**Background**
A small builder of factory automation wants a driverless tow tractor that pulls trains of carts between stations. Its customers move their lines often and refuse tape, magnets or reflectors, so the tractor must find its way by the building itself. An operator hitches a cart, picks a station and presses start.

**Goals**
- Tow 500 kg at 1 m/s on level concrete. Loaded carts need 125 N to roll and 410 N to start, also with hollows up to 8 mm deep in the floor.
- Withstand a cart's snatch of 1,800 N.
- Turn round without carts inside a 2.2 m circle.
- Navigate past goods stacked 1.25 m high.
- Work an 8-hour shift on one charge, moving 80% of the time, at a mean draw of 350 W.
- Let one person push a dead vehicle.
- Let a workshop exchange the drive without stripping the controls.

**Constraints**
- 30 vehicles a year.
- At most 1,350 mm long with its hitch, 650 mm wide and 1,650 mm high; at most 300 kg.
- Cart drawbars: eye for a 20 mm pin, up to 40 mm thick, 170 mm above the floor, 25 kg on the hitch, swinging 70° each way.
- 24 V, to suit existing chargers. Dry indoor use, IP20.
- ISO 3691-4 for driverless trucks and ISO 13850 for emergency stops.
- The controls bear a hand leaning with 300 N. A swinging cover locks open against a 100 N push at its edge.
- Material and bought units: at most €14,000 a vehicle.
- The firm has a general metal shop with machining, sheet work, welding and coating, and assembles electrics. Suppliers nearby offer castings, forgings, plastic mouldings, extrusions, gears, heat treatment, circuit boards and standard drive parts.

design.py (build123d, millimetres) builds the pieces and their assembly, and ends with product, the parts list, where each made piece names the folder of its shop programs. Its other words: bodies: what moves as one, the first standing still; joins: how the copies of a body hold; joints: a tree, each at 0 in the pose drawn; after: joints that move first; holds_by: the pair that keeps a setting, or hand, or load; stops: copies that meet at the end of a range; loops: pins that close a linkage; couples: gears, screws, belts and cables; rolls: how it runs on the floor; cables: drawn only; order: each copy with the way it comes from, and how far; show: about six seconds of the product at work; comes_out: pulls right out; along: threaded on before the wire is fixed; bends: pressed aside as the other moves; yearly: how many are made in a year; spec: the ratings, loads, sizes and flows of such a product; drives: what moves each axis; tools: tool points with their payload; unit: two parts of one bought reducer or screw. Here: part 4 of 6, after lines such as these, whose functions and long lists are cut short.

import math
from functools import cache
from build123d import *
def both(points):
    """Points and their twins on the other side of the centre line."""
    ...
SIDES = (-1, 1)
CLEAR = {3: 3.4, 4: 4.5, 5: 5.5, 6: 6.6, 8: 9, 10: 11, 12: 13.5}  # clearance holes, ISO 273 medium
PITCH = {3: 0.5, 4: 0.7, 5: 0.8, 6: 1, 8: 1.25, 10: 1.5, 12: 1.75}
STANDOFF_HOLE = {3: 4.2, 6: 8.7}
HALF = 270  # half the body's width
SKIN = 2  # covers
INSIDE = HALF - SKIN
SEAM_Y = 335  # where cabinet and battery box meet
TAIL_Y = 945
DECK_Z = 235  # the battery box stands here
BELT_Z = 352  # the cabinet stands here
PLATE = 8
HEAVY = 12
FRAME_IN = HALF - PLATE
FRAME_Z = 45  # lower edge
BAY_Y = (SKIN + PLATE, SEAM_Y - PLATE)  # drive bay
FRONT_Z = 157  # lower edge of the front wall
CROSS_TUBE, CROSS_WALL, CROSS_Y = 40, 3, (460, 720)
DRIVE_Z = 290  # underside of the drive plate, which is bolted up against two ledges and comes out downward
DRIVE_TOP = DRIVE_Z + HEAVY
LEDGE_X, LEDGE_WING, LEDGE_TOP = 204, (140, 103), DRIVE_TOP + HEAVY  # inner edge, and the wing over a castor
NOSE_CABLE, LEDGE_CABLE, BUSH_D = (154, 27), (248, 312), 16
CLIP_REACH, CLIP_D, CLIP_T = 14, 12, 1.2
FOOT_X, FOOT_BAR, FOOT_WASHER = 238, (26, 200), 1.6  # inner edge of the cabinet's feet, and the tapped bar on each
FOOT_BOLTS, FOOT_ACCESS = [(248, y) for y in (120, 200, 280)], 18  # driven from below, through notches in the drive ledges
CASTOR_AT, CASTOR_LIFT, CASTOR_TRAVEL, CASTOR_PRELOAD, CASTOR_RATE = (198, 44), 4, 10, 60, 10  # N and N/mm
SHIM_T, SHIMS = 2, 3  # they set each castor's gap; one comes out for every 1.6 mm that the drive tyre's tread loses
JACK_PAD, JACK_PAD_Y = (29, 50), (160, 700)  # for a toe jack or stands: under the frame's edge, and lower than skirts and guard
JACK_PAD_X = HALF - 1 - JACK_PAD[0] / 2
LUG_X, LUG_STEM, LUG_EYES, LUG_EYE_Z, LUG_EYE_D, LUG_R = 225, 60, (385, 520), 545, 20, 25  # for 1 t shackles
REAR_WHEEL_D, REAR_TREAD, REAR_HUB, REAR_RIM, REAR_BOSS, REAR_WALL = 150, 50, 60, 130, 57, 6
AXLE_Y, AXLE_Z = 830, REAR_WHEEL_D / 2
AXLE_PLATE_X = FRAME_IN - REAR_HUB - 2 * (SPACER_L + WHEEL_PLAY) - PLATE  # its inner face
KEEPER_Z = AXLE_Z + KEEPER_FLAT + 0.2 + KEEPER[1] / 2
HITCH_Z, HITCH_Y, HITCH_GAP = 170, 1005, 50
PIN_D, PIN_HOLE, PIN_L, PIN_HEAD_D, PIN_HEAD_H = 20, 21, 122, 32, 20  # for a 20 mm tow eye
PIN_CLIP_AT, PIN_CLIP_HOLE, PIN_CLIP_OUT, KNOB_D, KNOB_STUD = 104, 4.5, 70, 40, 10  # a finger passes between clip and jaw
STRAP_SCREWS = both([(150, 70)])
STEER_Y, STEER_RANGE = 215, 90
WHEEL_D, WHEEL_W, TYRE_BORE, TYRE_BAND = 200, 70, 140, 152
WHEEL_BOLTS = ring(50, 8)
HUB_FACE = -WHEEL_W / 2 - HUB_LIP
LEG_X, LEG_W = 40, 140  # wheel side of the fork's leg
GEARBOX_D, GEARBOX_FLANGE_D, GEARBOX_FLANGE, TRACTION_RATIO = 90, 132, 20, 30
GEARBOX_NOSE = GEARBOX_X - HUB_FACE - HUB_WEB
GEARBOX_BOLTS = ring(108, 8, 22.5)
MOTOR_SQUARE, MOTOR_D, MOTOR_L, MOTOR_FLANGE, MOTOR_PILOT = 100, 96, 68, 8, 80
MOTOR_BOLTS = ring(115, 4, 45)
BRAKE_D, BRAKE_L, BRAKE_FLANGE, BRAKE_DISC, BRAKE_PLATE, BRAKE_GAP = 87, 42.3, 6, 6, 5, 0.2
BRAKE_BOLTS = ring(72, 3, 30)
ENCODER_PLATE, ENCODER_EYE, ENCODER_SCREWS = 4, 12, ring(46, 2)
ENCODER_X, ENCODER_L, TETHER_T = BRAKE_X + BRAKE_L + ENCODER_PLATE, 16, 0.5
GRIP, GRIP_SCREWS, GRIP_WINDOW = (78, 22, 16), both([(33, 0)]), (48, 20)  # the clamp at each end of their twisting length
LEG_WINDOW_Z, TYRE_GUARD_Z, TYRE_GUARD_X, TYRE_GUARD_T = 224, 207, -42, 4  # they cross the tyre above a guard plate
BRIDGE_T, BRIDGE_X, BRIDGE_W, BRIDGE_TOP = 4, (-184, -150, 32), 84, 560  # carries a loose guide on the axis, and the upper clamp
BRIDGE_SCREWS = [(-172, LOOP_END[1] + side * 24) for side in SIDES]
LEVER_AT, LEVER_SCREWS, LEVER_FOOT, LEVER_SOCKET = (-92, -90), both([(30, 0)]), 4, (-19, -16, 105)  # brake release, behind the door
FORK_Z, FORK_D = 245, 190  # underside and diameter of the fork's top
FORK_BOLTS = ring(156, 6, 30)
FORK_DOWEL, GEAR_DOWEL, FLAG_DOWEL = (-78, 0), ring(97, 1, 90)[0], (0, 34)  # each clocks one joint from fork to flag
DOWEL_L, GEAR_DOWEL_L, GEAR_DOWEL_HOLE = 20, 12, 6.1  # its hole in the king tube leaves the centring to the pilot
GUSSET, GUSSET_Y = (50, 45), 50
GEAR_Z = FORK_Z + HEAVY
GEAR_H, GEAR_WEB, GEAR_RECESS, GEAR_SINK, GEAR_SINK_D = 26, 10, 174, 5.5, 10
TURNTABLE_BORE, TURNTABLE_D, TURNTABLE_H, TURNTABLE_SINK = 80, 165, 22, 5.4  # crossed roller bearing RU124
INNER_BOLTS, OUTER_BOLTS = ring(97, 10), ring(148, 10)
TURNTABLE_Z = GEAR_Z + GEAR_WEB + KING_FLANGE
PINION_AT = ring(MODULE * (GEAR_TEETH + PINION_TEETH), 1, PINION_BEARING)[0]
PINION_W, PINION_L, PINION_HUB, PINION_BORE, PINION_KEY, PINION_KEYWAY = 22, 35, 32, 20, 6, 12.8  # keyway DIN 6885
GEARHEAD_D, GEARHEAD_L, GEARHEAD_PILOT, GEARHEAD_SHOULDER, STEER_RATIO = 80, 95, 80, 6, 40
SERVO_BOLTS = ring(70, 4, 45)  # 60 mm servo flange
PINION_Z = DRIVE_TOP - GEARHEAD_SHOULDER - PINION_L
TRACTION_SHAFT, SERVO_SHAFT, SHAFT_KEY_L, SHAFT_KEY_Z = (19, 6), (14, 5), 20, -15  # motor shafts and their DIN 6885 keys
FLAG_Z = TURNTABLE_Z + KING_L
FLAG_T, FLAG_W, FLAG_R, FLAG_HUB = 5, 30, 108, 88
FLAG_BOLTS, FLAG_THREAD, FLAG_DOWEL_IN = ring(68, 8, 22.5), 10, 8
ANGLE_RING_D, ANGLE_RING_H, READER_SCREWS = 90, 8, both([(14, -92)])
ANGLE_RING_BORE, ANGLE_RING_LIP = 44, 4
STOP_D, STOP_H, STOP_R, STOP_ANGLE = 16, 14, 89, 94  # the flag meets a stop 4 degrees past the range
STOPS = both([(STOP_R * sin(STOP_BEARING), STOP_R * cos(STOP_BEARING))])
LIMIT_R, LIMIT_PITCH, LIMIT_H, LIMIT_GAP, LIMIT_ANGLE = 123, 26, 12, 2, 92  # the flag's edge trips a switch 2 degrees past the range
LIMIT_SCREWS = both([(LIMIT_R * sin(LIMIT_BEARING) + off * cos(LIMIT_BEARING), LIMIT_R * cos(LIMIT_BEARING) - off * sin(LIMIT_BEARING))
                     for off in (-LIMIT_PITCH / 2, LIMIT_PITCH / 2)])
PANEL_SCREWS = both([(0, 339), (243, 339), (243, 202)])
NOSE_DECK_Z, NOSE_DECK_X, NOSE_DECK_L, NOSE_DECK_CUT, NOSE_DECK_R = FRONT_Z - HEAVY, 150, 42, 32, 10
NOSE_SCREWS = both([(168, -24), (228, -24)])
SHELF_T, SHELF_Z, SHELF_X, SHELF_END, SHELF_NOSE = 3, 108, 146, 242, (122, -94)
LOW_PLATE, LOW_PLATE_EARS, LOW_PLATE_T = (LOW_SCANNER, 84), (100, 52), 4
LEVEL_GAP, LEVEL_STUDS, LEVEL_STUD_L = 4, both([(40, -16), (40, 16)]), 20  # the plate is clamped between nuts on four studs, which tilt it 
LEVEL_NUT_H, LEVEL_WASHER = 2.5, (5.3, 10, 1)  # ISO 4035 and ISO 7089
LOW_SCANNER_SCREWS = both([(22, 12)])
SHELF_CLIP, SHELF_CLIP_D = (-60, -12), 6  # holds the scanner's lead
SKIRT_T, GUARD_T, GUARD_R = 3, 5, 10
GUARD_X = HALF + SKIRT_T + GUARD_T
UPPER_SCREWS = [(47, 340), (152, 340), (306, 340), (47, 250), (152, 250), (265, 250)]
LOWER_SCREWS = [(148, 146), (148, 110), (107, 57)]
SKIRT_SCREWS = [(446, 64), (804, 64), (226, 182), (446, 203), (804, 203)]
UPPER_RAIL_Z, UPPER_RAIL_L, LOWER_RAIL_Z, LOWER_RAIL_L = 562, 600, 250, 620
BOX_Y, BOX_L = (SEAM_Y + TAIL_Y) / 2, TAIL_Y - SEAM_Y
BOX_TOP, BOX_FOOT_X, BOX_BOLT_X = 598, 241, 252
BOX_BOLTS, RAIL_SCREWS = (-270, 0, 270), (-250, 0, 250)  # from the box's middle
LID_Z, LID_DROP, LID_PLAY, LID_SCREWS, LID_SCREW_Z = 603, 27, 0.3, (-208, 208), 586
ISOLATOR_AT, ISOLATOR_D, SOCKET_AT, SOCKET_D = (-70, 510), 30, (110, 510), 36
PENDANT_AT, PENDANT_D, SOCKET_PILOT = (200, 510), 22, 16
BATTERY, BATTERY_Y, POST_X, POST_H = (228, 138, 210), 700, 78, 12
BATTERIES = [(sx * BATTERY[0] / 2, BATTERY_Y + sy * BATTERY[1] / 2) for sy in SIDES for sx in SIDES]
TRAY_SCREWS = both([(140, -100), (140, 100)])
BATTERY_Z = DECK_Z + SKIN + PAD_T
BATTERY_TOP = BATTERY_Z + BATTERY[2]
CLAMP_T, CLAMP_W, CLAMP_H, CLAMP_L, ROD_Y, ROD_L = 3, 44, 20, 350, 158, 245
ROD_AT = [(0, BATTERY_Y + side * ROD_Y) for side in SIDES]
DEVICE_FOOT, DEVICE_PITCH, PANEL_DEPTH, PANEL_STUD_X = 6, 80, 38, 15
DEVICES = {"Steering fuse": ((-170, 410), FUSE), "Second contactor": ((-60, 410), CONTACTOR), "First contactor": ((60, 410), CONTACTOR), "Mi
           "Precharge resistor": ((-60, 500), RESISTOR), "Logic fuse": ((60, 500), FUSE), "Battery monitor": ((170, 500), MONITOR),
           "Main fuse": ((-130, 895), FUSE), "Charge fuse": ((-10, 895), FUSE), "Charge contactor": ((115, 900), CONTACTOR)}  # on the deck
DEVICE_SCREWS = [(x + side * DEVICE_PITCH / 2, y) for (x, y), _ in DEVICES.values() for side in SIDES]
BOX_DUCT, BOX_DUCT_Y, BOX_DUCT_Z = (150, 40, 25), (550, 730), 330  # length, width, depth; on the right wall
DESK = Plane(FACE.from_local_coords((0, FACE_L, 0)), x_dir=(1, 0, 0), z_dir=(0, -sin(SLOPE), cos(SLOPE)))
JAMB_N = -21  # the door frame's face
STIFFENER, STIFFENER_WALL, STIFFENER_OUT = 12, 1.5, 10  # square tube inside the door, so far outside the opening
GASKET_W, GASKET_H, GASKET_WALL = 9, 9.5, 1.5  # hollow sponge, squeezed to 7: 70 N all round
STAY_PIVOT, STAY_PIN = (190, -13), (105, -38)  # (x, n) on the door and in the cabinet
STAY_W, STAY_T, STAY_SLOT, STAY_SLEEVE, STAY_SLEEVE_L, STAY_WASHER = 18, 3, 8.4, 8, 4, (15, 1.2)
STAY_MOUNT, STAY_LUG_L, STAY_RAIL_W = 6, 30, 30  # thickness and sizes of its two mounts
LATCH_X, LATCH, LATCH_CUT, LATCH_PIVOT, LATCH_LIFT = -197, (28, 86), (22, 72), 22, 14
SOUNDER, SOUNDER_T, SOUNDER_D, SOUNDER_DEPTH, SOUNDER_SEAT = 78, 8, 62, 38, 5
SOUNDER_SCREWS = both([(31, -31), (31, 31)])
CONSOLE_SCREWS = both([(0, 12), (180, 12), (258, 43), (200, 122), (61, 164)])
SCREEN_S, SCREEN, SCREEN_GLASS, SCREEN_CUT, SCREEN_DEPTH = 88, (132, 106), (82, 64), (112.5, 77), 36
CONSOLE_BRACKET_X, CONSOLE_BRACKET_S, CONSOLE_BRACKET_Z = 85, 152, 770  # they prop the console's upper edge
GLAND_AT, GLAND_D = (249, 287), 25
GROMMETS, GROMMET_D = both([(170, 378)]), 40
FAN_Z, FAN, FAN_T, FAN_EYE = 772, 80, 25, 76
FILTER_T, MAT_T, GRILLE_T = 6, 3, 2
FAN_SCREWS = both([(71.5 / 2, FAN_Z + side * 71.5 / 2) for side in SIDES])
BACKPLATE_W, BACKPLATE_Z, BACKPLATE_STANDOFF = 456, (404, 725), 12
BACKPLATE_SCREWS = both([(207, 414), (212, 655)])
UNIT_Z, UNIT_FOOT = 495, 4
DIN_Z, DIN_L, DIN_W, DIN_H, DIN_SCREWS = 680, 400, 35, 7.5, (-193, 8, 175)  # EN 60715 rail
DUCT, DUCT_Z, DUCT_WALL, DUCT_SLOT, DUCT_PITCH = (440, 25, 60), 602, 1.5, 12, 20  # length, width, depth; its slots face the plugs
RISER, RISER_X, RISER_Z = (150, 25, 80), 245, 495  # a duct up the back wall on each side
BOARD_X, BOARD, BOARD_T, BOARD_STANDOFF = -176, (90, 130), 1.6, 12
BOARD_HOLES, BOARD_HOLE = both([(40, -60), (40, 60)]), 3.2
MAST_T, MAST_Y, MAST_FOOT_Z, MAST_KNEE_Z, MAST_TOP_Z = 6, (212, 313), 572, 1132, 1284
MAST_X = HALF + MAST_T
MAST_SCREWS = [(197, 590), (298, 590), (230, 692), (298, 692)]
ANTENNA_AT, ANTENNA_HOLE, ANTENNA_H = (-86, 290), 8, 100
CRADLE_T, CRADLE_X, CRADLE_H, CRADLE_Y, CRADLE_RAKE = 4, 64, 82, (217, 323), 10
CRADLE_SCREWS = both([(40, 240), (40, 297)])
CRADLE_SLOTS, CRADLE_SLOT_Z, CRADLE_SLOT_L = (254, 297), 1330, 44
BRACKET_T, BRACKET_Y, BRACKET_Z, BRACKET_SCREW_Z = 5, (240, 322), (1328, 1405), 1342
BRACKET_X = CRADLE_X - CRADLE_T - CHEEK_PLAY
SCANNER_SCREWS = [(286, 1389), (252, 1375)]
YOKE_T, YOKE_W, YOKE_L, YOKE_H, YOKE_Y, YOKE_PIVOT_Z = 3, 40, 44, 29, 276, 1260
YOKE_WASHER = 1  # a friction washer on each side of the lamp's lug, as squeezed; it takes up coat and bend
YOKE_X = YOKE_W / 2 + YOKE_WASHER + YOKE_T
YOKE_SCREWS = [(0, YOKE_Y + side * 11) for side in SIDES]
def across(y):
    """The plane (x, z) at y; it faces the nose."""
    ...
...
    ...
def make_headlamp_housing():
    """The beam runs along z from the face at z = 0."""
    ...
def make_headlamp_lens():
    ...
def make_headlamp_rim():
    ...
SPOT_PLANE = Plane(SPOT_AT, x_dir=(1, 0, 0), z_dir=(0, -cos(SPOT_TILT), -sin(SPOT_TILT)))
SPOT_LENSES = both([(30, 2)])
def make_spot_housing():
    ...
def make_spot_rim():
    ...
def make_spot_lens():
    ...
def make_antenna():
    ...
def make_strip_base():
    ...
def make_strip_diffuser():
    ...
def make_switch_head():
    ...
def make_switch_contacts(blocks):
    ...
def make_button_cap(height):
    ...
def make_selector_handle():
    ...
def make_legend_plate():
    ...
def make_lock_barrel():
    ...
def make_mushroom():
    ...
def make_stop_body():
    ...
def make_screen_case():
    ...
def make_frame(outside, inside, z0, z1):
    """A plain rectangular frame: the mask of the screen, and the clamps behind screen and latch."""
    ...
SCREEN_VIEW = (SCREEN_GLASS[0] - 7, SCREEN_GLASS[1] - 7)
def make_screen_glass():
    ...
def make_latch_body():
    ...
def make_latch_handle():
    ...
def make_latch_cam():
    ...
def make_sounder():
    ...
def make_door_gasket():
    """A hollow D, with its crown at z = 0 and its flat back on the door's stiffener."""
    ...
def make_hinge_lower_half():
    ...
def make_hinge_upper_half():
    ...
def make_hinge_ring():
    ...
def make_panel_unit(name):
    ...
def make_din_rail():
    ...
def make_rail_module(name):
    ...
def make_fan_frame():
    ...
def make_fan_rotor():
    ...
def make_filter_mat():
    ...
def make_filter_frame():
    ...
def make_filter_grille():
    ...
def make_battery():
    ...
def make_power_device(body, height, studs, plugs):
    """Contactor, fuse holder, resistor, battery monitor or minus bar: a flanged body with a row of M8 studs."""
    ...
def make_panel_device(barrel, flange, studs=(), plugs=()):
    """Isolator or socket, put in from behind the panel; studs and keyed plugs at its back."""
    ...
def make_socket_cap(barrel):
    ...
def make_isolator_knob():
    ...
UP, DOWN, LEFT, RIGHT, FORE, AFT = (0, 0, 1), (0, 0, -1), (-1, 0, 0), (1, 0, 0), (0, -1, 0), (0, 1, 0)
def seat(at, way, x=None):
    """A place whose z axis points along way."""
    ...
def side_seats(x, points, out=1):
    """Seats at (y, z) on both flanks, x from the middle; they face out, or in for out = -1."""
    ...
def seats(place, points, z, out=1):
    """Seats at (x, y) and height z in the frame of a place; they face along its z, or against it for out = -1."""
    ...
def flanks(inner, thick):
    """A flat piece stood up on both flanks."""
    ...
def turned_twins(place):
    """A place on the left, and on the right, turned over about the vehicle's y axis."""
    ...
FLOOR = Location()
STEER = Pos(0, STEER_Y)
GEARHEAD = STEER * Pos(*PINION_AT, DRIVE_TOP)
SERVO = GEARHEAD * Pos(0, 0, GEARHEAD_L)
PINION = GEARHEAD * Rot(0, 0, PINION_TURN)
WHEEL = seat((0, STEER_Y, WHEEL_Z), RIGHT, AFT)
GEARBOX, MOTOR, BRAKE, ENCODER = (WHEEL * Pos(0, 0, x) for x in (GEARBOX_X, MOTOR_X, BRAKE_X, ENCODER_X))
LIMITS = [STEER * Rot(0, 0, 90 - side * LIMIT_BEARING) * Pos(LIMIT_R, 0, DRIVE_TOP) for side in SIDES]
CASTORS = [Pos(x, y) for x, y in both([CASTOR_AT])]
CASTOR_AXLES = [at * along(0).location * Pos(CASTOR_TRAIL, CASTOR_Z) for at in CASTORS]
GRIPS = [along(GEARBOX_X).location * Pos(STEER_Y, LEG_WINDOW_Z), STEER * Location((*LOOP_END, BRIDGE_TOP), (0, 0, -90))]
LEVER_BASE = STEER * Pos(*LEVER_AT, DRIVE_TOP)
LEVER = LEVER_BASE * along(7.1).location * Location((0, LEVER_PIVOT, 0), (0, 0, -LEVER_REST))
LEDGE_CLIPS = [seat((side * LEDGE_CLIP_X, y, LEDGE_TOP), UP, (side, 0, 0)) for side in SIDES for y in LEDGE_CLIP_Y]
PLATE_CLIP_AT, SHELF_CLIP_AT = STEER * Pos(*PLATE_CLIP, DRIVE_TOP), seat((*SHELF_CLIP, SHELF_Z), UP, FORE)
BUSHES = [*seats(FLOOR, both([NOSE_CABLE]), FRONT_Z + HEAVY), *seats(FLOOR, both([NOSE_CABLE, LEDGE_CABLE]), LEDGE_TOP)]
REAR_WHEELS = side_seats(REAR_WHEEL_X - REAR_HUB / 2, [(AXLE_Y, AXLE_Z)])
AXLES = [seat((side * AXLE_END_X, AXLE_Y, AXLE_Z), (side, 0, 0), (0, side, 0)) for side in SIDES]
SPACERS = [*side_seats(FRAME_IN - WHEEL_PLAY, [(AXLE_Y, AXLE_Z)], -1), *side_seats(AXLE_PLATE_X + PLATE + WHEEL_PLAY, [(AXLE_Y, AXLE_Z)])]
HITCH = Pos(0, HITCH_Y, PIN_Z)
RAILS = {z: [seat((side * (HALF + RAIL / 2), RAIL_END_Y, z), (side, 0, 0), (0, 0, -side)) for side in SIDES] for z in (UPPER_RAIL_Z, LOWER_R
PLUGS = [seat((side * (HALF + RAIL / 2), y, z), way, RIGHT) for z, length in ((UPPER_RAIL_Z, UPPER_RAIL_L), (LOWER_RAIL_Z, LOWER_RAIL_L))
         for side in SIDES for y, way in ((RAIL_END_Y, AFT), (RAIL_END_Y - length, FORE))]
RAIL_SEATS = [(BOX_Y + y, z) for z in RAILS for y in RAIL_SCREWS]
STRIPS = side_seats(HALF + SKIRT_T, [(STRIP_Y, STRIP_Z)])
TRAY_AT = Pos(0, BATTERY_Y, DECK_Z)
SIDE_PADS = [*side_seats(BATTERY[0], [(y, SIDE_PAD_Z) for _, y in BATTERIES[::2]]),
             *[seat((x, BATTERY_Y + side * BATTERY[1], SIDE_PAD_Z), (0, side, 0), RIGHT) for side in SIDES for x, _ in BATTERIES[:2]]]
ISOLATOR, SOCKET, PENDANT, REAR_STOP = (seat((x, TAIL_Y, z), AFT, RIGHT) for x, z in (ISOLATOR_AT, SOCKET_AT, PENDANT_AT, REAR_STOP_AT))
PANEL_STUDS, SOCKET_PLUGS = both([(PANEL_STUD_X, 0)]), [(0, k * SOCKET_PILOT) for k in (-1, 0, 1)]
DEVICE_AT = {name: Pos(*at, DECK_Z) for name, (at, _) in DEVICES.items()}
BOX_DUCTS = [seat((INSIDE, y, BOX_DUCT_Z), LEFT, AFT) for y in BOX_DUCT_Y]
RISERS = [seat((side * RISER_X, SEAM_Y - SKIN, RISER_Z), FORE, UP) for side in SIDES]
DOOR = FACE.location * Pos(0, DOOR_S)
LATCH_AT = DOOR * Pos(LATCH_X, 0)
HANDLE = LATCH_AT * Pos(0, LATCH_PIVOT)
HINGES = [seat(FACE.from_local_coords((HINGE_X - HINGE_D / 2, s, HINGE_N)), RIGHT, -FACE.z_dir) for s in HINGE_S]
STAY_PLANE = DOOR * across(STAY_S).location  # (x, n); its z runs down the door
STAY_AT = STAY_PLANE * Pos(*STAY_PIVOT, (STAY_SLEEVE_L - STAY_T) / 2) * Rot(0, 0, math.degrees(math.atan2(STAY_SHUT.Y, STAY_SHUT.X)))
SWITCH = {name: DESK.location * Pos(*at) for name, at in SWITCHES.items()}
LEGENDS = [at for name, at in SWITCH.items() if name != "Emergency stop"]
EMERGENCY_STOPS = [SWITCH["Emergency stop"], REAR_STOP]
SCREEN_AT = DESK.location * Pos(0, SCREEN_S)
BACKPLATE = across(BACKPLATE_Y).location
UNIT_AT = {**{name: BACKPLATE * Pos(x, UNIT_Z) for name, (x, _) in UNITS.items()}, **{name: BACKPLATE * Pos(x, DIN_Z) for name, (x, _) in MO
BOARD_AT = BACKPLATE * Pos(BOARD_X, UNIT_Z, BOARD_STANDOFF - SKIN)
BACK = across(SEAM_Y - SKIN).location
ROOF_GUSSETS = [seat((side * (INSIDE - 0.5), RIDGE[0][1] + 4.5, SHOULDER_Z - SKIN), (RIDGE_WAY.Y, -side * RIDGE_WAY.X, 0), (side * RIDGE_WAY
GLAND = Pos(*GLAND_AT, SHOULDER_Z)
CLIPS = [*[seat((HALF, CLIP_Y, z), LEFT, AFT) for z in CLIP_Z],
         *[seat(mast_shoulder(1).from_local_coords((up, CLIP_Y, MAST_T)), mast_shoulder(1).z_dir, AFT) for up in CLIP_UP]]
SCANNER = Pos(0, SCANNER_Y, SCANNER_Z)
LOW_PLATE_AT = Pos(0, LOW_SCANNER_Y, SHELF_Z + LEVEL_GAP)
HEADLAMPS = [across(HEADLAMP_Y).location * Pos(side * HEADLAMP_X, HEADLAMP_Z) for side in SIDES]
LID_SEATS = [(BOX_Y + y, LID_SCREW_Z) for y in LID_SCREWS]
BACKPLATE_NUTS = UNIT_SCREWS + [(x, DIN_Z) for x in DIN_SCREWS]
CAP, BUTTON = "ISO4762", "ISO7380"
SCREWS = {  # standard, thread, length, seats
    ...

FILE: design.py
    "Turntable screw": (CAP, 5, 25, seats(STEER, OUTER_BOLTS, TURNTABLE_Z + TURNTABLE_SINK, -1)),
    "Ring gear screw": (CAP, 5, 20, seats(STEER, INNER_BOLTS, GEAR_Z + GEAR_SINK, -1)),
    "Fork screw, thread lock": (CAP, 8, 20, seats(STEER, FORK_BOLTS, FORK_Z, -1)),
    "Gearbox screw": (CAP, 5, 25, seats(WHEEL, GEARBOX_BOLTS, LEG_X, -1)),
    "Wheel screw, thread lock": (CAP, 6, 25, seats(WHEEL, WHEEL_BOLTS, HUB_FACE, -1)),
    "Motor screw": (CAP, 6, 20, seats(MOTOR, MOTOR_BOLTS, MOTOR_FLANGE)),
    "Brake screw, thread lock": (CAP, 4, 55, seats(ENCODER, BRAKE_BOLTS, 0)),
    "Encoder screw": (BUTTON, 3, 4, seats(ENCODER, ENCODER_SCREWS, TETHER_T)),
    "Cable clamp screw": (CAP, 5, 25, [place for at in GRIPS for place in seats(at, GRIP_SCREWS, GRIP[2])]),
    "Bridge screw": (CAP, 6, 16, seats(STEER, BRIDGE_SCREWS, DRIVE_TOP + BRIDGE_T)),
    "Release lever screw": (CAP, 5, 16, seats(LEVER_BASE, LEVER_SCREWS, LEVER_FOOT)),
    "Harness clip screw": (BUTTON, 4, 8, [place * Pos(CLIP_REACH, 0, 2 * CLIP_T) for place in (*LEDGE_CLIPS, PLATE_CLIP_AT, SHELF_CLIP_AT)]),
    "Flag screw": (CAP, 5, 20, seats(STEER, FLAG_BOLTS, FLAG_Z + FLAG_T + ANGLE_RING_H)),
    "Stop screw": (CAP, 8, 25, seats(STEER, STOPS, DRIVE_TOP + STOP_H)),
    "Limit switch screw": (CAP, 4, 20, seats(STEER, LIMIT_SCREWS, DRIVE_TOP + LIMIT_H)),
    "Reader screw": (BUTTON, 4, 10, seats(STEER, READER_SCREWS, DRIVE_TOP + 4)),
    "Cabinet bolt, thread lock": (CAP, 8, 20, seats(FLOOR, both(FOOT_BOLTS), BELT_Z - PLATE - FOOT_WASHER, -1)),
    "Backplate screw, thread lock": (BUTTON, 6, 12, seats(BACKPLATE, BACKPLATE_SCREWS, 0)),
    "Unit screw": (BUTTON, 4, 10, seats(BACKPLATE, UNIT_SCREWS, UNIT_FOOT)),
    "Rail mounting screw": (BUTTON, 4, 10, seats(BACKPLATE, [(x, DIN_Z) for x in DIN_SCREWS], 1)),
    "Board screw": (BUTTON, 3, 8, seats(BOARD_AT, BOARD_HOLES, BOARD_T)),
    "Fan screw": (CAP, 4, 40, seats(BACK, FAN_SCREWS, -SKIN - FILTER_T, -1)),
    "Sounder screw": (BUTTON, 3, 12, seats(DOOR, SOUNDER_SCREWS, SOUNDER_SEAT)),
    "Stay screw, thread lock": (BUTTON, 5, 10, seats(STAY_PLANE, [STAY_PIVOT, STAY_PIN], STAY_SLEEVE_L + STAY_WASHER[1])),
    "Console screw": (BUTTON, 4, 10, seats(DESK.location, CONSOLE_SCREWS, 0)),
    "Mast screw, thread lock": (BUTTON, 6, 16, side_seats(MAST_X, MAST_SCREWS)),
    "Cradle screw, thread lock": (CAP, 6, 10, seats(FLOOR, CRADLE_SCREWS, MAST_TOP_Z + CRADLE_T)),
    "Bracket screw, thread lock": (BUTTON, 5, 10, side_seats(CRADLE_X, [(y, BRACKET_SCREW_Z) for y in CRADLE_SLOTS])),
    "Scanner screw": (BUTTON, 5, 12, side_seats(BRACKET_X, SCANNER_SCREWS)),
    "Yoke screw, thread lock": (BUTTON, 5, 8, seats(FLOOR, YOKE_SCREWS, MAST_TOP_Z - MAST_T - YOKE_T, -1)),
    "Spot pivot bolt": (CAP, 8, 60, [seat((YOKE_X, YOKE_Y, YOKE_PIVOT_Z), RIGHT)]),
    "Clip screw": (BUTTON, 4, 8, [place * Pos(CLIP_REACH, 0, 2 * CLIP_T) for place in CLIPS]),
    "Box screw, thread lock": (BUTTON, 6, 10, seats(FLOOR, both([(BOX_BOLT_X, BOX_Y + y) for y in BOX_BOLTS]), DECK_Z + SKIN)),
    "Side rail screw": (BUTTON, 5, 12, side_seats(INSIDE, RAIL_SEATS, -1)),
    "Tray screw, thread lock": (BUTTON, 6, 10, seats(TRAY_AT, TRAY_SCREWS, SKIN)),
    "Device screw": (CAP, 6, 12, seats(FLOOR, DEVICE_SCREWS, DECK_Z + DEVICE_FOOT)),
    "Lid screw": (BUTTON, 5, 10, side_seats(HALF + LID_PLAY + SKIN, LID_SEATS)),
    "Panel screw": (BUTTON, 5, 10, seats(across(0).location, PANEL_SCREWS, 0)),
    "Shelf screw": (BUTTON, 5, 20, seats(FLOOR, NOSE_SCREWS, FRONT_Z)),
    "Low scanner screw": (BUTTON, 3, 10, seats(LOW_PLATE_AT, LOW_SCANNER_SCREWS, 0, -1)),
    "Headlamp screw, thread lock": (BUTTON, 6, 12, seats(FLOOR, HEADLAMP_SCREWS, SHELF_Z - SHELF_T, -1)),
    "Strip screw": (BUTTON, 3, 8, side_seats(HALF, STRIP_HOLES[:-1], -1)),
    "Skirt screw": (BUTTON, 6, 10, side_seats(HALF + SKIRT_T, SKIRT_SCREWS)),
    "Upper guard screw": (BUTTON, 6, 16, side_seats(GUARD_X, UPPER_SCREWS)),
    "Lower guard screw": (BUTTON, 6, 16, side_seats(GUARD_X, LOWER_SCREWS)),
}


def power_device(name):
    return DEVICE_AT[name] * make_power_device(*DEVICES[name][1])


def screws(name):
    standard, d, length, places = SCREWS[name]
    return [place * make_screw(standard, d, length) for place in places]


if __name__ == "__main__":
    assembly = Compound(children=[
        *[at * make_frame_side() for at in flanks(FRAME_IN, PLATE)],  # Frame side
        across(BAY_Y[0]).location * make_frame_front(),  # Frame front-1
        across(SEAM_Y).location * make_bulkhead(),  # Bulkhead-1
        Location((0, 0, DECK_Z - PLATE)) * make_deck(),  # Deck-1
        across(TAIL_Y).location * make_frame_rear(),  # Frame rear-1
        *[Location((0, y, DECK_Z - PLATE - CROSS_TUBE / 2)) * make_cross_tube() for y in CROSS_Y],  # Cross tube
        *[at * make_axle_plate() for at in flanks(AXLE_PLATE_X, PLATE)],  # Axle plate
        *[at * make_drive_ledge() for at in turned_twins(Pos(0, 0, LEDGE_TOP - HEAVY / 2))],  # Drive ledge
        *[at * make_cabinet_ledge() for at in turned_twins(Pos(0, 0, BELT_Z - PLATE / 2))],  # Cabinet ledge
        *[at * make_castor_bracket() for at in turned_twins(Pos(0, 0, FRONT_Z + HEAVY / 2))],  # Castor bracket
        *[at * make_nose_deck() for at in turned_twins(Pos(0, 0, NOSE_DECK_Z + HEAVY / 2))],  # Nose deck
        *[Location((side * JACK_PAD_X, y, FRAME_Z - HEAVY)) * make_jack_pad() for side in SIDES for y in JACK_PAD_Y],  # Jack pad
        *[at * make_lifting_lug() for at in flanks(LUG_X, HEAVY)],  # Lifting lug
        *[at * make_cable_bush(BUSH_D, HEAVY) for at in BUSHES],  # Chassis cable bush
        *[at * Pos(0, 0, FRONT_Z - (k + 1) * SHIM_T) * make_castor_shim() for k in range(SHIMS) for at in CASTORS],  # Castor shim
        *[at * make_castor_housing() for at in CASTORS],  # Castor housing
        *[at * make_castor_plunger() for at in CASTORS],  # Castor plunger
        *[at * make_castor_fork() for at in CASTORS],  # Castor fork
        *[at * make_castor_wheel() for at in CASTOR_AXLES],  # Castor wheel
        *[at * make_rear_wheel_centre() for at in REAR_WHEELS],  # Rear wheel centre
        *[at * tread(REAR_WHEEL_D, REAR_RIM, REAR_TREAD, REAR_HUB / 2) for at in REAR_WHEELS],  # Rear wheel tread
        *[at * make_rear_wheel_bearings() for at in REAR_WHEELS],  # Rear wheel bearings
        *[at * make_wheel_spacer() for at in SPACERS],  # Wheel spacer
        *[at * make_rear_axle() for at in AXLES],  # Rear axle
        *[at * make_axle_keeper() for at in side_seats(AXLE_PLATE_X, [(AXLE_Y, KEEPER_Z)], -1)],  # Axle keeper
        across(TAIL_Y + HEAVY).location * make_hitch_plate(),  # Hitch plate-1
        *[Location((0, HITCH_Y, z)) * make_hitch_jaw() for z in (HITCH_Z - HITCH_GAP / 2 - HEAVY, HITCH_Z + HITCH_GAP / 2)],  # Hitch jaw
        HITCH * make_hitch_pin(),  # Hitch pin-1
        HITCH * Pos(0, 0, PIN_HEAD_H) * make_pin_knob(),  # Pin knob-1
        HITCH * Location((0, 0, -PIN_CLIP_AT), (0, 0, -90)) * make_r_clip(),  # Pin clip-1
        *[at * make_static_strap() for at in seats(across(TAIL_Y + 3).location, STRAP_SCREWS, 0)],  # Static strap
        STEER * Pos(0, 0, DRIVE_Z) * make_drive_plate(),  # Drive plate-1
        *[at * make_dowel(8, DOWEL_L) for at in seats(STEER, DRIVE_DOWELS, DRIVE_TOP - DOWEL_L / 2)],  # Drive plate dowel
        STEER * Pos(0, 0, TURNTABLE_Z) * turntable_ring(True),  # Turntable bearing outer ring-1
        STEER * Pos(0, 0, TURNTABLE_Z) * turntable_ring(False),  # Turntable bearing inner ring-1
        STEER * Pos(0, 0, TURNTABLE_Z) * make_king_tube(),  # King tube-1
        STEER * Pos(0, 0, GEAR_Z) * make_ring_gear(),  # Ring gear-1
        STEER * Pos(*GEAR_DOWEL, TURNTABLE_Z - 0.5 - GEAR_DOWEL_L) * make_dowel(6, GEAR_DOWEL_L),  # Gear dowel-1
        STEER * Pos(0, 0, FORK_Z) * make_fork_top(),  # Fork top-1
        STEER * Pos(*FORK_DOWEL, FORK_Z + 1) * make_dowel(8, DOWEL_L),  # Fork dowel-1
        WHEEL * Pos(0, 0, LEG_X) * make_fork_leg(),  # Fork leg-1
        *[across(STEER_Y + y).location * Pos(LEG_X, FORK_Z) * make_fork_gusset() for y in (-GUSSET_Y, GUSSET_Y + PLATE)],  # Fork gusset
        STEER * Pos(0, 0, TYRE_GUARD_Z) * make_tyre_guard(),  # Tyre guard-1
        GEARBOX * make_gearbox_housing(),  # Wheel gearbox housing-1
        GEARBOX * make_gearbox_output(),  # Wheel gearbox output-1
        GEARBOX * Pos(0, 0, -11.5) * make_input_hub(34, TRACTION_SHAFT, 27),  # Wheel gearbox input-1
        WHEEL * make_wheel_hub(),  # Wheel hub-1
        WHEEL * Pos(0, 0, -WHEEL_W / 2) * make_sleeve(TYRE_BORE, TYRE_BAND, WHEEL_W),  # Drive tyre band-1
        WHEEL * tread(WHEEL_D, TYRE_BAND, WHEEL_W),  # Drive tyre-1
        MOTOR * make_traction_stator(),  # Traction motor stator-1
        MOTOR * make_traction_rotor(),  # Traction motor rotor-1
        MOTOR * key_seat(TRACTION_SHAFT) * make_key(TRACTION_SHAFT[1], SHAFT_KEY_L),  # Traction motor key-1
        BRAKE * Pos(4, 0, 15) * make_key(5, 16),  # Brake key-1
        BRAKE * make_brake_body(),  # Brake body-1
        BRAKE * make_brake_armature(),  # Brake armature-1
        BRAKE * make_brake_disc(),  # Brake disc-1
        BRAKE * make_release_yoke(),  # Brake release yoke-1
        BRAKE * Pos(0, 0, BRAKE_L) * make_encoder_plate(),  # Encoder plate-1
        ENCODER * make_encoder_housing(),  # Traction encoder housing-1
        ENCODER * make_encoder_disc(),  # Traction encoder disc-1
        ENCODER * make_encoder_tether(),  # Traction encoder tether-1
        GEARHEAD * make_gearhead_housing(),  # Steering gearbox housing-1
        PINION * make_gearhead_output(),  # Steering gearbox output-1
        SERVO * Pos(0, 0, -34) * make_input_hub(25, SERVO_SHAFT, 29),  # Steering gearbox input-1
        SERVO * make_steering_stator(),  # Steering motor stator-1
        SERVO * make_steering_rotor(),  # Steering motor rotor-1
        SERVO * key_seat(SERVO_SHAFT) * make_key(SERVO_SHAFT[1], SHAFT_KEY_L),  # Steering motor key-1
        PINION * Pos(PINION_KEY_AT) * make_key(PINION_KEY, 28),  # Pinion key-1
        PINION * Pos(0, 0, PINION_Z - DRIVE_TOP) * make_pinion(),  # Pinion-1
        STEER * Pos(*PINION_AT, PINION_Z - 2) * make_sleeve(CLEAR[6], 28, 2),  # Pinion washer-1
        STEER * Pos(0, 0, FLAG_Z) * make_steering_flag(),  # Steering flag-1
        STEER * Pos(*FLAG_DOWEL, FLAG_Z - FLAG_DOWEL_IN) * make_dowel(6, DOWEL_L),  # Flag dowel-1
        STEER * Pos(0, 0, FLAG_Z + FLAG_T) * make_angle_ring(),  # Steering encoder ring-1
        *[STEER * Pos(0, 0, z) * make_cable_bush(ANGLE_RING_BORE, ANGLE_RING_LIP) for z in (FLAG_Z + FLAG_T + ANGLE_RING_H, BRIDGE_TOP)],  # Steering cable bush
        STEER * make_cable_bridge(),  # Cable bridge-1
        *[at * make_cable_clamp() for at in GRIPS],  # Cable clamp
        LEVER_BASE * make_release_lever_base(),  # Release lever base-1
        LEVER * make_release_lever(),  # Release lever-1
        *[at * make_cable_clip() for at in (*LEDGE_CLIPS, PLATE_CLIP_AT)],  # Harness clip
        SHELF_CLIP_AT * make_cable_clip(SHELF_CLIP_D),  # Scanner lead clip-1
        STEER * Pos(0, 0, DRIVE_TOP) * make_angle_reader(),  # Steering encoder reader-1
        *[at * make_sleeve(8.4, STOP_D, STOP_H) for at in seats(STEER, STOPS, DRIVE_TOP)],  # Stop buffer
        *[at * make_limit_switch() for at in LIMITS],  # Limit switch
        FLOOR * make_cabinet_side_left(),  # Cabinet side left-1
        FLOOR * make_cabinet_side_right(),  # Cabinet side right-1
        *[at * make_foot_bar() for at in turned_twins(Pos(0, 0, BELT_Z + SKIN + PLATE / 2))],  # Foot bar
        *[at * make_sleeve(8.4, 16, FOOT_WASHER) for at in seats(FLOOR, both(FOOT_BOLTS), BELT_Z - PLATE, -1)],  # Cabinet washer
        across(SEAM_Y).location * make_cabinet_back(),  # Cabinet back-1
        FLOOR * make_cabinet_roof(),  # Cabinet roof-1
        *[at * make_roof_gusset() for at in ROOF_GUSSETS],  # Roof gusset
        *[at * make_console_bracket() for at in flanks(CONSOLE_BRACKET_X, SKIN)],  # Console bracket
        FLOOR * make_cabinet_brow(),  # Cabinet brow-1
        FLOOR * make_cabinet_sill(),  # Cabinet sill-1
        DOOR * Pos(0, 0, JAMB_N - SKIN) * make_door_frame(),  # Door frame-1
        *[at * make_mast_pad() for at in flanks(INSIDE - MAST_T, MAST_T)],  # Mast pad
        DOOR * Rot(180, 0, 0) * make_door(),  # Door-1
        *[at * make_hinge_lower_half() for at in HINGES],  # Door hinge lower half
        *[at * make_hinge_ring() for at in HINGES],  # Door hinge ring
        *[at * make_hinge_upper_half() for at in HINGES],  # Door hinge upper half
        *[DOOR * Location((0, 0, -SKIN - STIFFENER / 2), (0, 0, turn)) * make_door_stiffener() for turn in (0, 180)],  # Door stiffener
        DOOR * Pos(0, 0, -SKIN - STIFFENER - GASKET_H) * make_door_gasket(),  # Door gasket-1
        STAY_PLANE * Pos(0, 0, -STAY_MOUNT) * make_stay_lug(),  # Stay lug-1
        STAY_PLANE * Pos(0, 0, -STAY_MOUNT) * make_stay_rail(),  # Stay rail-1
        STAY_AT * make_door_stay(),  # Door stay-1
        *[at * make_sleeve(5.3, STAY_SLEEVE, STAY_SLEEVE_L) for at in seats(STAY_PLANE, [STAY_PIVOT, STAY_PIN], 0)],  # Stay sleeve
        *[at * make_sleeve(5.3, *STAY_WASHER) for at in seats(STAY_PLANE, [STAY_PIVOT, STAY_PIN], STAY_SLEEVE_L)],  # Stay washer
        LATCH_AT * make_latch_body(),  # Latch body-1
        LATCH_AT * make_frame(LATCH, [size - 0.5 for size in LATCH_CUT], -SKIN - 4, -SKIN),  # Latch clamp-1
        HANDLE * make_latch_handle(),  # Latch handle-1
        HANDLE * make_latch_cam(),  # Latch cam-1
        DOOR * make_sounder(),  # Sounder-1
        *[at * make_nut(3) for at in seats(DOOR, SOUNDER_SCREWS, -SKIN, -1)],  # Sounder nut
        DESK.location * Pos(0, 0, -SKIN) * make_console(),  # Console-1
        *[at * make_clinch_nut(4) for at in seats(DESK.location, CONSOLE_SCREWS, -2 * SKIN, -1)],  # Console clinch nut
        SCREEN_AT * make_screen_case(),  # Touchscreen case-1
        SCREEN_AT * make_frame(SCREEN_GLASS, SCREEN_VIEW, 3, 4.5),  # Touchscreen mask-1
        SCREEN_AT * make_screen_glass(),  # Touchscreen glass-1
        SCREEN_AT * make_frame([size + 12 for size in SCREEN_CUT], [size - 0.6 for size in SCREEN_CUT], -SKIN - 6, -SKIN),  # Touchscreen clamp-1
        SWITCH["Key switch"] * make_switch_head(),  # Key switch head-1
        SWITCH["Key switch"] * make_lock_barrel(),  # Key switch barrel-1
        SWITCH["Key switch"] * make_ring_nut(22, 29, 5),  # Key switch nut-1
        SWITCH["Key switch"] * make_switch_contacts(1),  # Key switch contacts-1
        SWITCH["Mode selector"] * make_switch_head(),  # Mode selector head-1
        SWITCH["Mode selector"] * make_selector_handle(),  # Mode selector handle-1
        SWITCH["Mode selector"] * make_ring_nut(22, 29, 5),  # Mode selector nut-1
        SWITCH["Mode selector"] * make_switch_contacts(2),  # Mode selector contacts-1
        SWITCH["Reset button"] * make_switch_head(),  # Reset button head-1
        SWITCH["Reset button"] * make_button_cap(16),  # Reset button cap-1
        SWITCH["Reset button"] * make_ring_nut(22, 29, 5),  # Reset button nut-1
        SWITCH["Reset button"] * make_switch_contacts(1),  # Reset button contacts-1
        SWITCH["Start button"] * make_switch_head(),  # Start button head-1
        SWITCH["Start button"] * make_button_cap(11),  # Start button cap-1
        SWITCH["Start button"] * make_ring_nut(22, 29, 5),  # Start button nut-1
        SWITCH["Start button"] * make_switch_contacts(1),  # Start button contacts-1
        SWITCH["Horn button"] * make_switch_head(),  # Horn button head-1
        SWITCH["Horn button"] * make_button_cap(11),  # Horn button cap-1
        SWITCH["Horn button"] * make_ring_nut(22, 29, 5),  # Horn button nut-1
        SWITCH["Horn button"] * make_switch_contacts(1),  # Horn button contacts-1
        *[at * make_stop_body() for at in EMERGENCY_STOPS],  # Emergency stop head
        *[at * make_mushroom() for at in EMERGENCY_STOPS],  # Emergency stop mushroom
        *[at * make_ring_nut(22, 29, 5) for at in EMERGENCY_STOPS],  # Emergency stop nut
        *[at * make_switch_contacts(2) for at in EMERGENCY_STOPS],  # Emergency stop contacts
        *[at * make_sleeve(30, 60, 0.8) for at in EMERGENCY_STOPS],  # Emergency stop legend ring
        *[at * make_legend_plate() for at in LEGENDS],  # Legend plate
        *[at * make_sleeve(6, STANDOFF_HOLE[6], BACKPLATE_STANDOFF) for at in seats(BACK, BACKPLATE_SCREWS, -SKIN)],  # Backplate standoff
        BACKPLATE * Pos(0, 0, -SKIN) * make_backplate(),  # Backplate-1

        *[at * make_clinch_nut(4) for at in seats(BACKPLATE, BACKPLATE_NUTS, -SKIN, -1)],  # Backplate clinch nut
        *[at * make_sleeve(3, STANDOFF_HOLE[3], BOARD_STANDOFF) for at in seats(BACKPLATE, BOARD_SCREWS, -SKIN)],  # Board standoff
        BOARD_AT * make_signal_board(),  # Signal board-1
        UNIT_AT["Traction drive"] * make_panel_unit("Traction drive"),  # Traction drive-1
        UNIT_AT["Steering drive"] * make_panel_unit("Steering drive"),  # Steering drive-1
        UNIT_AT["Computer"] * make_panel_unit("Computer"),  # Computer-1
        BACKPLATE * Pos(0, DIN_Z) * make_din_rail(),  # Mounting rail-1
        UNIT_AT["Safety controller"] * make_rail_module("Safety controller"),  # Safety controller-1
        UNIT_AT["Network switch"] * make_rail_module("Network switch"),  # Network switch-1
        UNIT_AT["DC converter"] * make_rail_module("DC converter"),  # DC converter-1
        UNIT_AT["Fuse terminals"] * make_rail_module("Fuse terminals"),  # Fuse terminals-1
        BACKPLATE * Pos(0, DUCT_Z) * make_cable_duct(*DUCT, slotted=True),  # Panel duct-1
        *[at * make_cable_duct(*RISER) for at in RISERS],  # Riser duct
        *[at * make_cable_duct(*BOX_DUCT) for at in BOX_DUCTS],  # Box duct
        BACK * Pos(0, FAN_Z) * make_fan_frame(),  # Fan frame-1
        BACK * Pos(0, FAN_Z) * make_fan_rotor(),  # Fan rotor-1
        BACK * Pos(0, FAN_Z, -SKIN - FILTER_T) * make_filter_frame(),  # Filter frame-1
        BACK * Pos(0, FAN_Z, -SKIN - FILTER_T) * make_filter_grille(),  # Filter grille-1
        BACK * Pos(0, FAN_Z, GRILLE_T - SKIN - FILTER_T) * make_filter_mat(),  # Filter mat-1
        *[at * make_nut(4) for at in seats(BACK, FAN_SCREWS, FAN_T)],  # Fan nut
        *[at * make_grommet(GROMMET_D) for at in seats(BACK, GROMMETS, 0)],  # Bulkhead grommet
        GLAND * make_cable_gland(),  # Cable gland-1
        GLAND * make_ring_nut(GLAND_D, 33, 5),  # Cable gland nut-1
        FLOOR * make_mast_band(),  # Mast band-1
        *[across(y).location * make_mast_rib() for y in (MAST_Y[0] + MAST_T, MAST_Y[1])],  # Mast rib
        *[at * make_cable_clip() for at in CLIPS],  # Cable clip
        FLOOR * make_scanner_cradle(),  # Scanner cradle-1
        FLOOR * make_scanner_bracket(),  # Scanner bracket-1
        SCANNER * make_top_scanner_body(),  # Navigation scanner body-1
        SCANNER * make_top_scanner_hood(),  # Navigation scanner window-1
        SCANNER * make_top_scanner_display(),  # Navigation scanner display-1
        SCANNER * make_top_scanner_plug(),  # Navigation scanner plug-1
        Location((*ANTENNA_AT, MAST_TOP_Z)) * make_antenna(),  # Antenna-1
        Location((*ANTENNA_AT, MAST_TOP_Z - MAST_T + SKIN)) * make_ring_nut(ANTENNA_HOLE, 14, 4),  # Antenna nut-1
        FLOOR * make_spot_yoke(),  # Spot yoke-1
        SPOT_PLANE.location * make_spot_housing(),  # Spot lamp housing-1
        SPOT_PLANE.location * make_spot_rim(),  # Spot lamp rim-1
        *[at * make_spot_lens() for at in seats(SPOT_PLANE.location, SPOT_LENSES, 0)],  # Spot lamp lens
        *[at * make_sleeve(8.4, 18, YOKE_WASHER) for at in side_seats(YOKE_W / 2, [(YOKE_Y, YOKE_PIVOT_Z)])],  # Spot friction washer
        seat((-YOKE_X, YOKE_Y, YOKE_PIVOT_Z), LEFT) * make_nut(8),  # Spot pivot nut-1
        *[Location((0, BOX_Y, 0), (0, 0, turn)) * make_box_side() for turn in (180, 0)],  # Box side
        across(TAIL_Y).location * make_box_rear(),  # Box rear-1
        FLOOR * make_box_tie(),  # Box tie-1
        *[at * make_clinch_nut(5) for at in side_seats(INSIDE, LID_SEATS, -1)],  # Lid clinch nut
        FLOOR * make_lid(),  # Lid-1
        *[at * make_upper_rail() for at in RAILS[UPPER_RAIL_Z]],  # Upper rail
        *[at * make_lower_rail() for at in RAILS[LOWER_RAIL_Z]],  # Lower rail
        *[at * make_rail_plug() for at in PLUGS],  # Rail plug
        *[at * make_rivet_nut() for at in side_seats(HALF, RAIL_SEATS, -1)],  # Rail rivet nut
        TRAY_AT * make_battery_tray(),  # Battery tray-1
        TRAY_AT * Pos(0, 0, SKIN) * make_battery_pad(),  # Battery pad-1
        *[at * make_battery_side_pad() for at in SIDE_PADS],  # Battery side pad
        *[at * make_battery() for at in seats(FLOOR, BATTERIES, BATTERY_Z)],  # Battery
        Location((0, BATTERY_Y, BATTERY_TOP)) * make_battery_clamp(),  # Battery clamp-1
        *[at * make_threaded_rod() for at in seats(FLOOR, ROD_AT, DECK_Z - PLATE + ROD_L)],  # Clamp rod
        *[at * make_nut(8, nylon=False) for at in seats(FLOOR, ROD_AT, DECK_Z)],  # Rod lock nut
        *[at * make_nut(8) for at in seats(FLOOR, ROD_AT, BATTERY_TOP + CLAMP_T)],  # Clamp nut
        power_device("Main fuse"),  # Main fuse-1
        power_device("Charge fuse"),  # Charge fuse-1
        power_device("Logic fuse"),  # Logic fuse-1
        power_device("Steering fuse"),  # Steering fuse-1
        power_device("First contactor"),  # First contactor-1
        power_device("Second contactor"),  # Second contactor-1
        power_device("Charge contactor"),  # Charge contactor-1
        power_device("Precharge resistor"),  # Precharge resistor-1
        power_device("Battery monitor"),  # Battery monitor-1
        power_device("Minus bar"),  # Minus bar-1
        ISOLATOR * make_panel_device(ISOLATOR_D, 56, PANEL_STUDS),  # Isolator body-1
        ISOLATOR * Pos(0, 0, 6 + SKIN) * make_ring_nut(ISOLATOR_D, 42, 6),  # Isolator nut-1
        ISOLATOR * make_isolator_knob(),  # Isolator knob-1
        SOCKET * make_panel_device(SOCKET_D, 52, PANEL_STUDS, SOCKET_PLUGS),  # Charge socket-1
        SOCKET * Pos(0, 0, 6 + SKIN) * make_ring_nut(SOCKET_D, 48, 6),  # Charge socket nut-1
        SOCKET * make_socket_cap(SOCKET_D),  # Charge socket cap-1
        PENDANT * make_panel_device(PENDANT_D, 32, plugs=[(0, 0)]),  # Pendant socket-1
        PENDANT * Pos(0, 0, 6 + SKIN) * make_ring_nut(PENDANT_D, 30, 6),  # Pendant socket nut-1
        PENDANT * make_socket_cap(PENDANT_D),  # Pendant socket cap-1
        across(SKIN).location * make_front_panel(),  # Front panel-1
        FLOOR * make_scanner_shelf(),  # Scanner shelf-1
        *[at * make_clinch_nut(5) for at in seats(FLOOR, NOSE_SCREWS, NOSE_DECK_Z - SHELF_T, -1)],  # Shelf clinch nut
        *[at * make_clinch_stud(5, LEVEL_STUD_L) for at in seats(FLOOR, SHELF_STUDS, SHELF_Z - SHELF_T)],  # Levelling stud
        *[at * make_levelling_nut() for at in seats(LOW_PLATE_AT, LEVEL_STUDS, -LEVEL_NUT_H)],  # Levelling nut
        *[at * make_sleeve(*LEVEL_WASHER) for at in seats(LOW_PLATE_AT, LEVEL_STUDS, LOW_PLATE_T)],  # Scanner plate washer
        *[at * make_nut(5) for at in seats(LOW_PLATE_AT, LEVEL_STUDS, LOW_PLATE_T + LEVEL_WASHER[2])],  # Scanner plate nut
        LOW_PLATE_AT * make_low_scanner_plate(),  # Low scanner plate-1
        LOW_PLATE_AT * Pos(0, 0, LOW_PLATE_T) * make_low_scanner_base(),  # Safety scanner base-1
        LOW_PLATE_AT * Pos(0, 0, LOW_PLATE_T) * make_low_scanner_hood(),  # Safety scanner window-1
        *[at * make_headlamp_housing() for at in HEADLAMPS],  # Headlamp housing
        *[at * make_headlamp_lens() for at in HEADLAMPS],  # Headlamp lens
        *[at * make_headlamp_rim() for at in HEADLAMPS],  # Headlamp rim
        *[at * make_skirt() for at in flanks(HALF, SKIRT_T)],  # Skirt
        *[at * make_strip_base() for at in STRIPS],  # Light strip base
        *[at * make_strip_diffuser() for at in STRIPS],  # Light strip diffuser
        *[at * make_guard_packer() for at in flanks(HALF, SKIRT_T)],  # Guard packer
        FLOOR * make_upper_guard(),  # Upper guard-1
        FLOOR * make_lower_guard(),  # Lower guard-1
        *screws("Keeper screw, thread lock"),  # Keeper screw, thread lock
        *screws("Castor screw, thread lock"),  # Castor screw, thread lock
        *screws("Hitch bolt, thread lock"),  # Hitch bolt, thread lock
        *screws("Strap screw"),  # Strap screw
        *screws("Drive plate bolt, thread lock"),  # Drive plate bolt, thread lock
        *screws("Gearhead screw"),  # Gearhead screw
        *screws("Pinion screw, thread lock"),  # Pinion screw, thread lock
        *screws("Servo screw"),  # Servo screw
        *screws("Turntable screw"),  # Turntable screw
        *screws("Ring gear screw"),  # Ring gear screw
        *screws("Fork screw, thread lock"),  # Fork screw, thread lock
        *screws("Gearbox screw"),  # Gearbox screw
        *screws("Wheel screw, thread lock"),  # Wheel screw, thread lock
        *screws("Motor screw"),  # Motor screw
        *screws("Brake screw, thread lock"),  # Brake screw, thread lock
        *screws("Encoder screw"),  # Encoder screw
        *screws("Cable clamp screw"),  # Cable clamp screw
        *screws("Bridge screw"),  # Bridge screw
        *screws("Release lever screw"),  # Release lever screw
        *screws("Harness clip screw"),  # Harness clip screw
        *screws("Flag screw"),  # Flag screw
        *screws("Stop screw"),  # Stop screw
        *screws("Limit switch screw"),  # Limit switch screw
        *screws("Reader screw"),  # Reader screw
        *screws("Cabinet bolt, thread lock"),  # Cabinet bolt, thread lock
        *screws("Backplate screw, thread lock"),  # Backplate screw, thread lock
        *screws("Unit screw"),  # Unit screw
        *screws("Rail mounting screw"),  # Rail mounting screw
        *screws("Board screw"),  # Board screw
        *screws("Fan screw"),  # Fan screw
        *screws("Sounder screw"),  # Sounder screw
        *screws("Stay screw, thread lock"),  # Stay screw, thread lock
        *screws("Console screw"),  # Console screw
        *screws("Mast screw, thread lock"),  # Mast screw, thread lock
        *screws("Cradle screw, thread lock"),  # Cradle screw, thread lock
        *screws("Bracket screw, thread lock"),  # Bracket screw, thread lock
        *screws("Scanner screw"),  # Scanner screw
        *screws("Yoke screw, thread lock"),  # Yoke screw, thread lock
        *screws("Spot pivot bolt"),  # Spot pivot bolt
        *screws("Clip screw"),  # Clip screw
        *screws("Box screw, thread lock"),  # Box screw, thread lock
        *screws("Side rail screw"),  # Side rail screw
        *screws("Tray screw, thread lock"),  # Tray screw, thread lock
        *screws("Device screw"),  # Device screw
        *screws("Lid screw"),  # Lid screw
        *screws("Panel screw"),  # Panel screw
        *screws("Shelf screw"),  # Shelf screw
        *screws("Low scanner screw"),  # Low scanner screw
        *screws("Headlamp screw, thread lock"),  # Headlamp screw, thread lock
        *screws("Strip screw"),  # Strip screw
        *screws("Skirt screw"),  # Skirt screw
        *screws("Upper guard screw"),  # Upper guard screw
        *screws("Lower guard screw"),  # Lower guard screw
    ])


# ======== The product
YELLOW, DARK, BLACK, ZINC = "#f7c600 paint", "#3d3d42 paint", "#1c1c1e paint", "zinc steel"
S235, DC01 = "mild steel S235", "steel DC01"
MADE = {  # material, finish: pieces
    (S235, YELLOW): ["Frame side", "Frame front", "Bulkhead", "Deck", "Frame rear", "Cross tube", "Axle plate", "Drive ledge", "Cabinet ledge", "Castor bracket", "Mast pad",
                     "Nose deck", "Jack pad", "Lifting lug", "Foot bar", "Door stiffener", "Stay lug", "Stay rail"],
    (DC01, YELLOW): ["Cabinet side left", "Cabinet side right", "Cabinet back", "Cabinet roof", "Roof gusset", "Cabinet brow", "Cabinet sill", "Door frame", "Door",
                     "Console", "Console bracket", "Box side", "Box rear", "Box tie", "Lid", "Front panel"],
    (S235, DARK): ["Mast band", "Mast rib", "Skirt", "Guard packer", "Upper guard", "Lower guard"],
    (S235, BLACK): ["Upper rail", "Lower rail", "Scanner cradle", "Scanner bracket", "Spot yoke", "Scanner shelf", "Low scanner plate", "Battery clamp", "Fork top", "Fork leg", "Fork gusset",
                    "Tyre guard", "Cable bridge"],
    (DC01, BLACK): ["Battery tray"],
    (S235, ZINC): ["Drive plate", "Steering flag", "Encoder plate", "Axle keeper", "Wheel spacer", "Hitch plate", "Hitch jaw", "Door stay"],
    ("steel C45", "blackened steel"): ["Ring gear", "King tube", "Wheel hub"],
    ("alloy steel 42CrMo4", "blackened steel"): ["Pinion", "Rear axle"],
    ("alloy steel 42CrMo4", ZINC): ["Hitch pin"],
    ("galvanised steel DX51D", ZINC): ["Backplate", "Castor shim"],
    ("rubber EPDM", "black rubber"): ["Battery pad", "Battery side pad"],
    ("FR4", "green"): ["Signal board"],
}


def tapped(d, points, z0, z1, male=False, pitch=None):
    return [{"male": male, "d": d, "pitch": pitch or PITCH[d], "from": [x, y, z0], "to": [x, y, z1]} for x, y in points]


def fine(d, z0, z1, male=False):
    return tapped(d, [(0, 0)], z0, z1, male, 1.5 if d > 10 else 0.75)


def unit(name, parts):
    """The pieces of one bought unit: finish, material, grams and, if it has any, threads."""
    return {piece: {"bought": name, "finish": finish, "material": material, "grams": grams, **({"threads": threads[0]} if threads else {})}
            for piece, (finish, material, grams, *threads) in parts.items()}


def panel_switch(name, sold_as, operators):
    return unit(sold_as, {f"{name} head": ("black plastic", "pa6", 12, fine(22, -SKIN, -16, True)), f"{name} nut": ("grey plastic", "pa6", 3, fine(22, -SKIN, -SKIN - 5)),
                          f"{name} contacts": ("grey plastic", "pa6", 22), **{f"{name} {part}": (finish, "pa6", 7) for part, finish in operators.items()}})


BOUGHT = {
    **unit("polyurethane wheel 150 x 50, bore 20, ball-bearing, cast iron, 600 kg", {
        "Rear wheel centre": ("grey paint", "cast iron", 1779), "Rear wheel tread": ("#8a3b1e", "polyurethane", 264), "Rear wheel bearings": ("steel", "bearing steel", 246)}),
    **unit(f"spring-loaded swivel castor, polyurethane wheel 75 x 25, 150 kg on its stop, preload {CASTOR_PRELOAD} N, {CASTOR_RATE} N/mm, travel {CASTOR_TRAVEL}", {
        "Castor housing": (ZINC, "steel", 420), "Castor plunger": (ZINC, "steel", 260), "Castor fork": (ZINC, "steel", 170), "Castor wheel": ("black plastic", "polyurethane", 190)}),
    **unit("press-on polyurethane tyre 200 x 70 x 140, 92 Shore A, 700 kg", {"Drive tyre band": ("steel", S235, 1510), "Drive tyre": ("#8a3b1e", "polyurethane", 1110)}),
    **unit("bolted crossed roller bearing 80 x 165 x 22, static 50.9 kN", {
        "Turntable bearing outer ring": ("ground steel", "bearing steel", 1479),
        "Turntable bearing inner ring": ("ground steel", "bearing steel", 1121, tapped(5, INNER_BOLTS, 0, TURNTABLE_H))}),
    **unit("planetary gearbox size 90, 30:1, 120 N m rated, 192 N m peak, sealed flange output for 5 kN radial, keyed input", {
        "Wheel gearbox housing": ("blackened steel", "steel", 2900, tapped(5, GEARBOX_BOLTS, 0, 16) + tapped(6, MOTOR_BOLTS, GEARBOX_FLANGE, GEARBOX_FLANGE - 15)),
        "Wheel gearbox output": ("steel", "steel", 1200, tapped(6, WHEEL_BOLTS, -GEARBOX_NOSE, 14 - GEARBOX_NOSE)), "Wheel gearbox input": ("steel", "steel", 140)}),
    **unit("brushless servo motor 24 V 750 W, 2.4 N m, 3000 rpm, 38 A, 100 mm flange, terminal box, IP54", {
        "Traction motor stator": ("black paint", "aluminium", 2300, tapped(4, BRAKE_BOLTS, MOTOR_L, MOTOR_L - 12)), "Traction motor rotor": ("steel", "steel", 1100)}),
    **unit("spring-applied brake 4 N m, 24 V 0.9 A, bore 14, 87 x 42.3, flange, with hand release", {
        "Brake body": (ZINC, S235, 910), "Brake armature": ("grey steel", S235, 207), "Brake disc": ("black", "steel", 80), "Brake release yoke": (ZINC, S235, 120)}),
    **unit("hand lever for a Bowden cable, 12 mm pull, locks past centre, with a 2 NC switch", {
        "Release lever base": (ZINC, "steel", 260), "Release lever": ("red paint", "steel", 110)}),
    **unit("hollow-shaft safety encoder on its own bearings, sin/cos 1024 lines with index and U V W commutation tracks, 5 V, clamping hub with bore 8", {
        "Traction encoder housing": ("black plastic", "pbt", 45), "Traction encoder disc": ("aluminium", "aluminium", 10), "Traction encoder tether": ("steel", "spring steel", 3)}),
    **unit("planetary gearbox size 80, 40:1, 110 N m, 90 mm square flange, shaft 20, keyed input", {
        "Steering gearbox housing": ("aluminium", "steel", 2100, tapped(5, SERVO_BOLTS, GEARHEAD_L, GEARHEAD_L - 12)),
        "Steering gearbox output": ("steel", "steel", 420, tapped(6, [(0, 0)], 1 - GEARHEAD_SHOULDER - PINION_L, 17 - GEARHEAD_SHOULDER - PINION_L)),
        "Steering gearbox input": ("steel", "steel", 80)}),
    **unit("brushless servo motor 24 V 200 W, 0.64 N m, 3000 rpm, 11 A, 60 mm flange, with absolute encoder and a rear shaft end with 6 mm hexagon socket", {
        "Steering motor stator": ("black paint", "aluminium", 790), "Steering motor rotor": ("steel", "steel", 355)}),
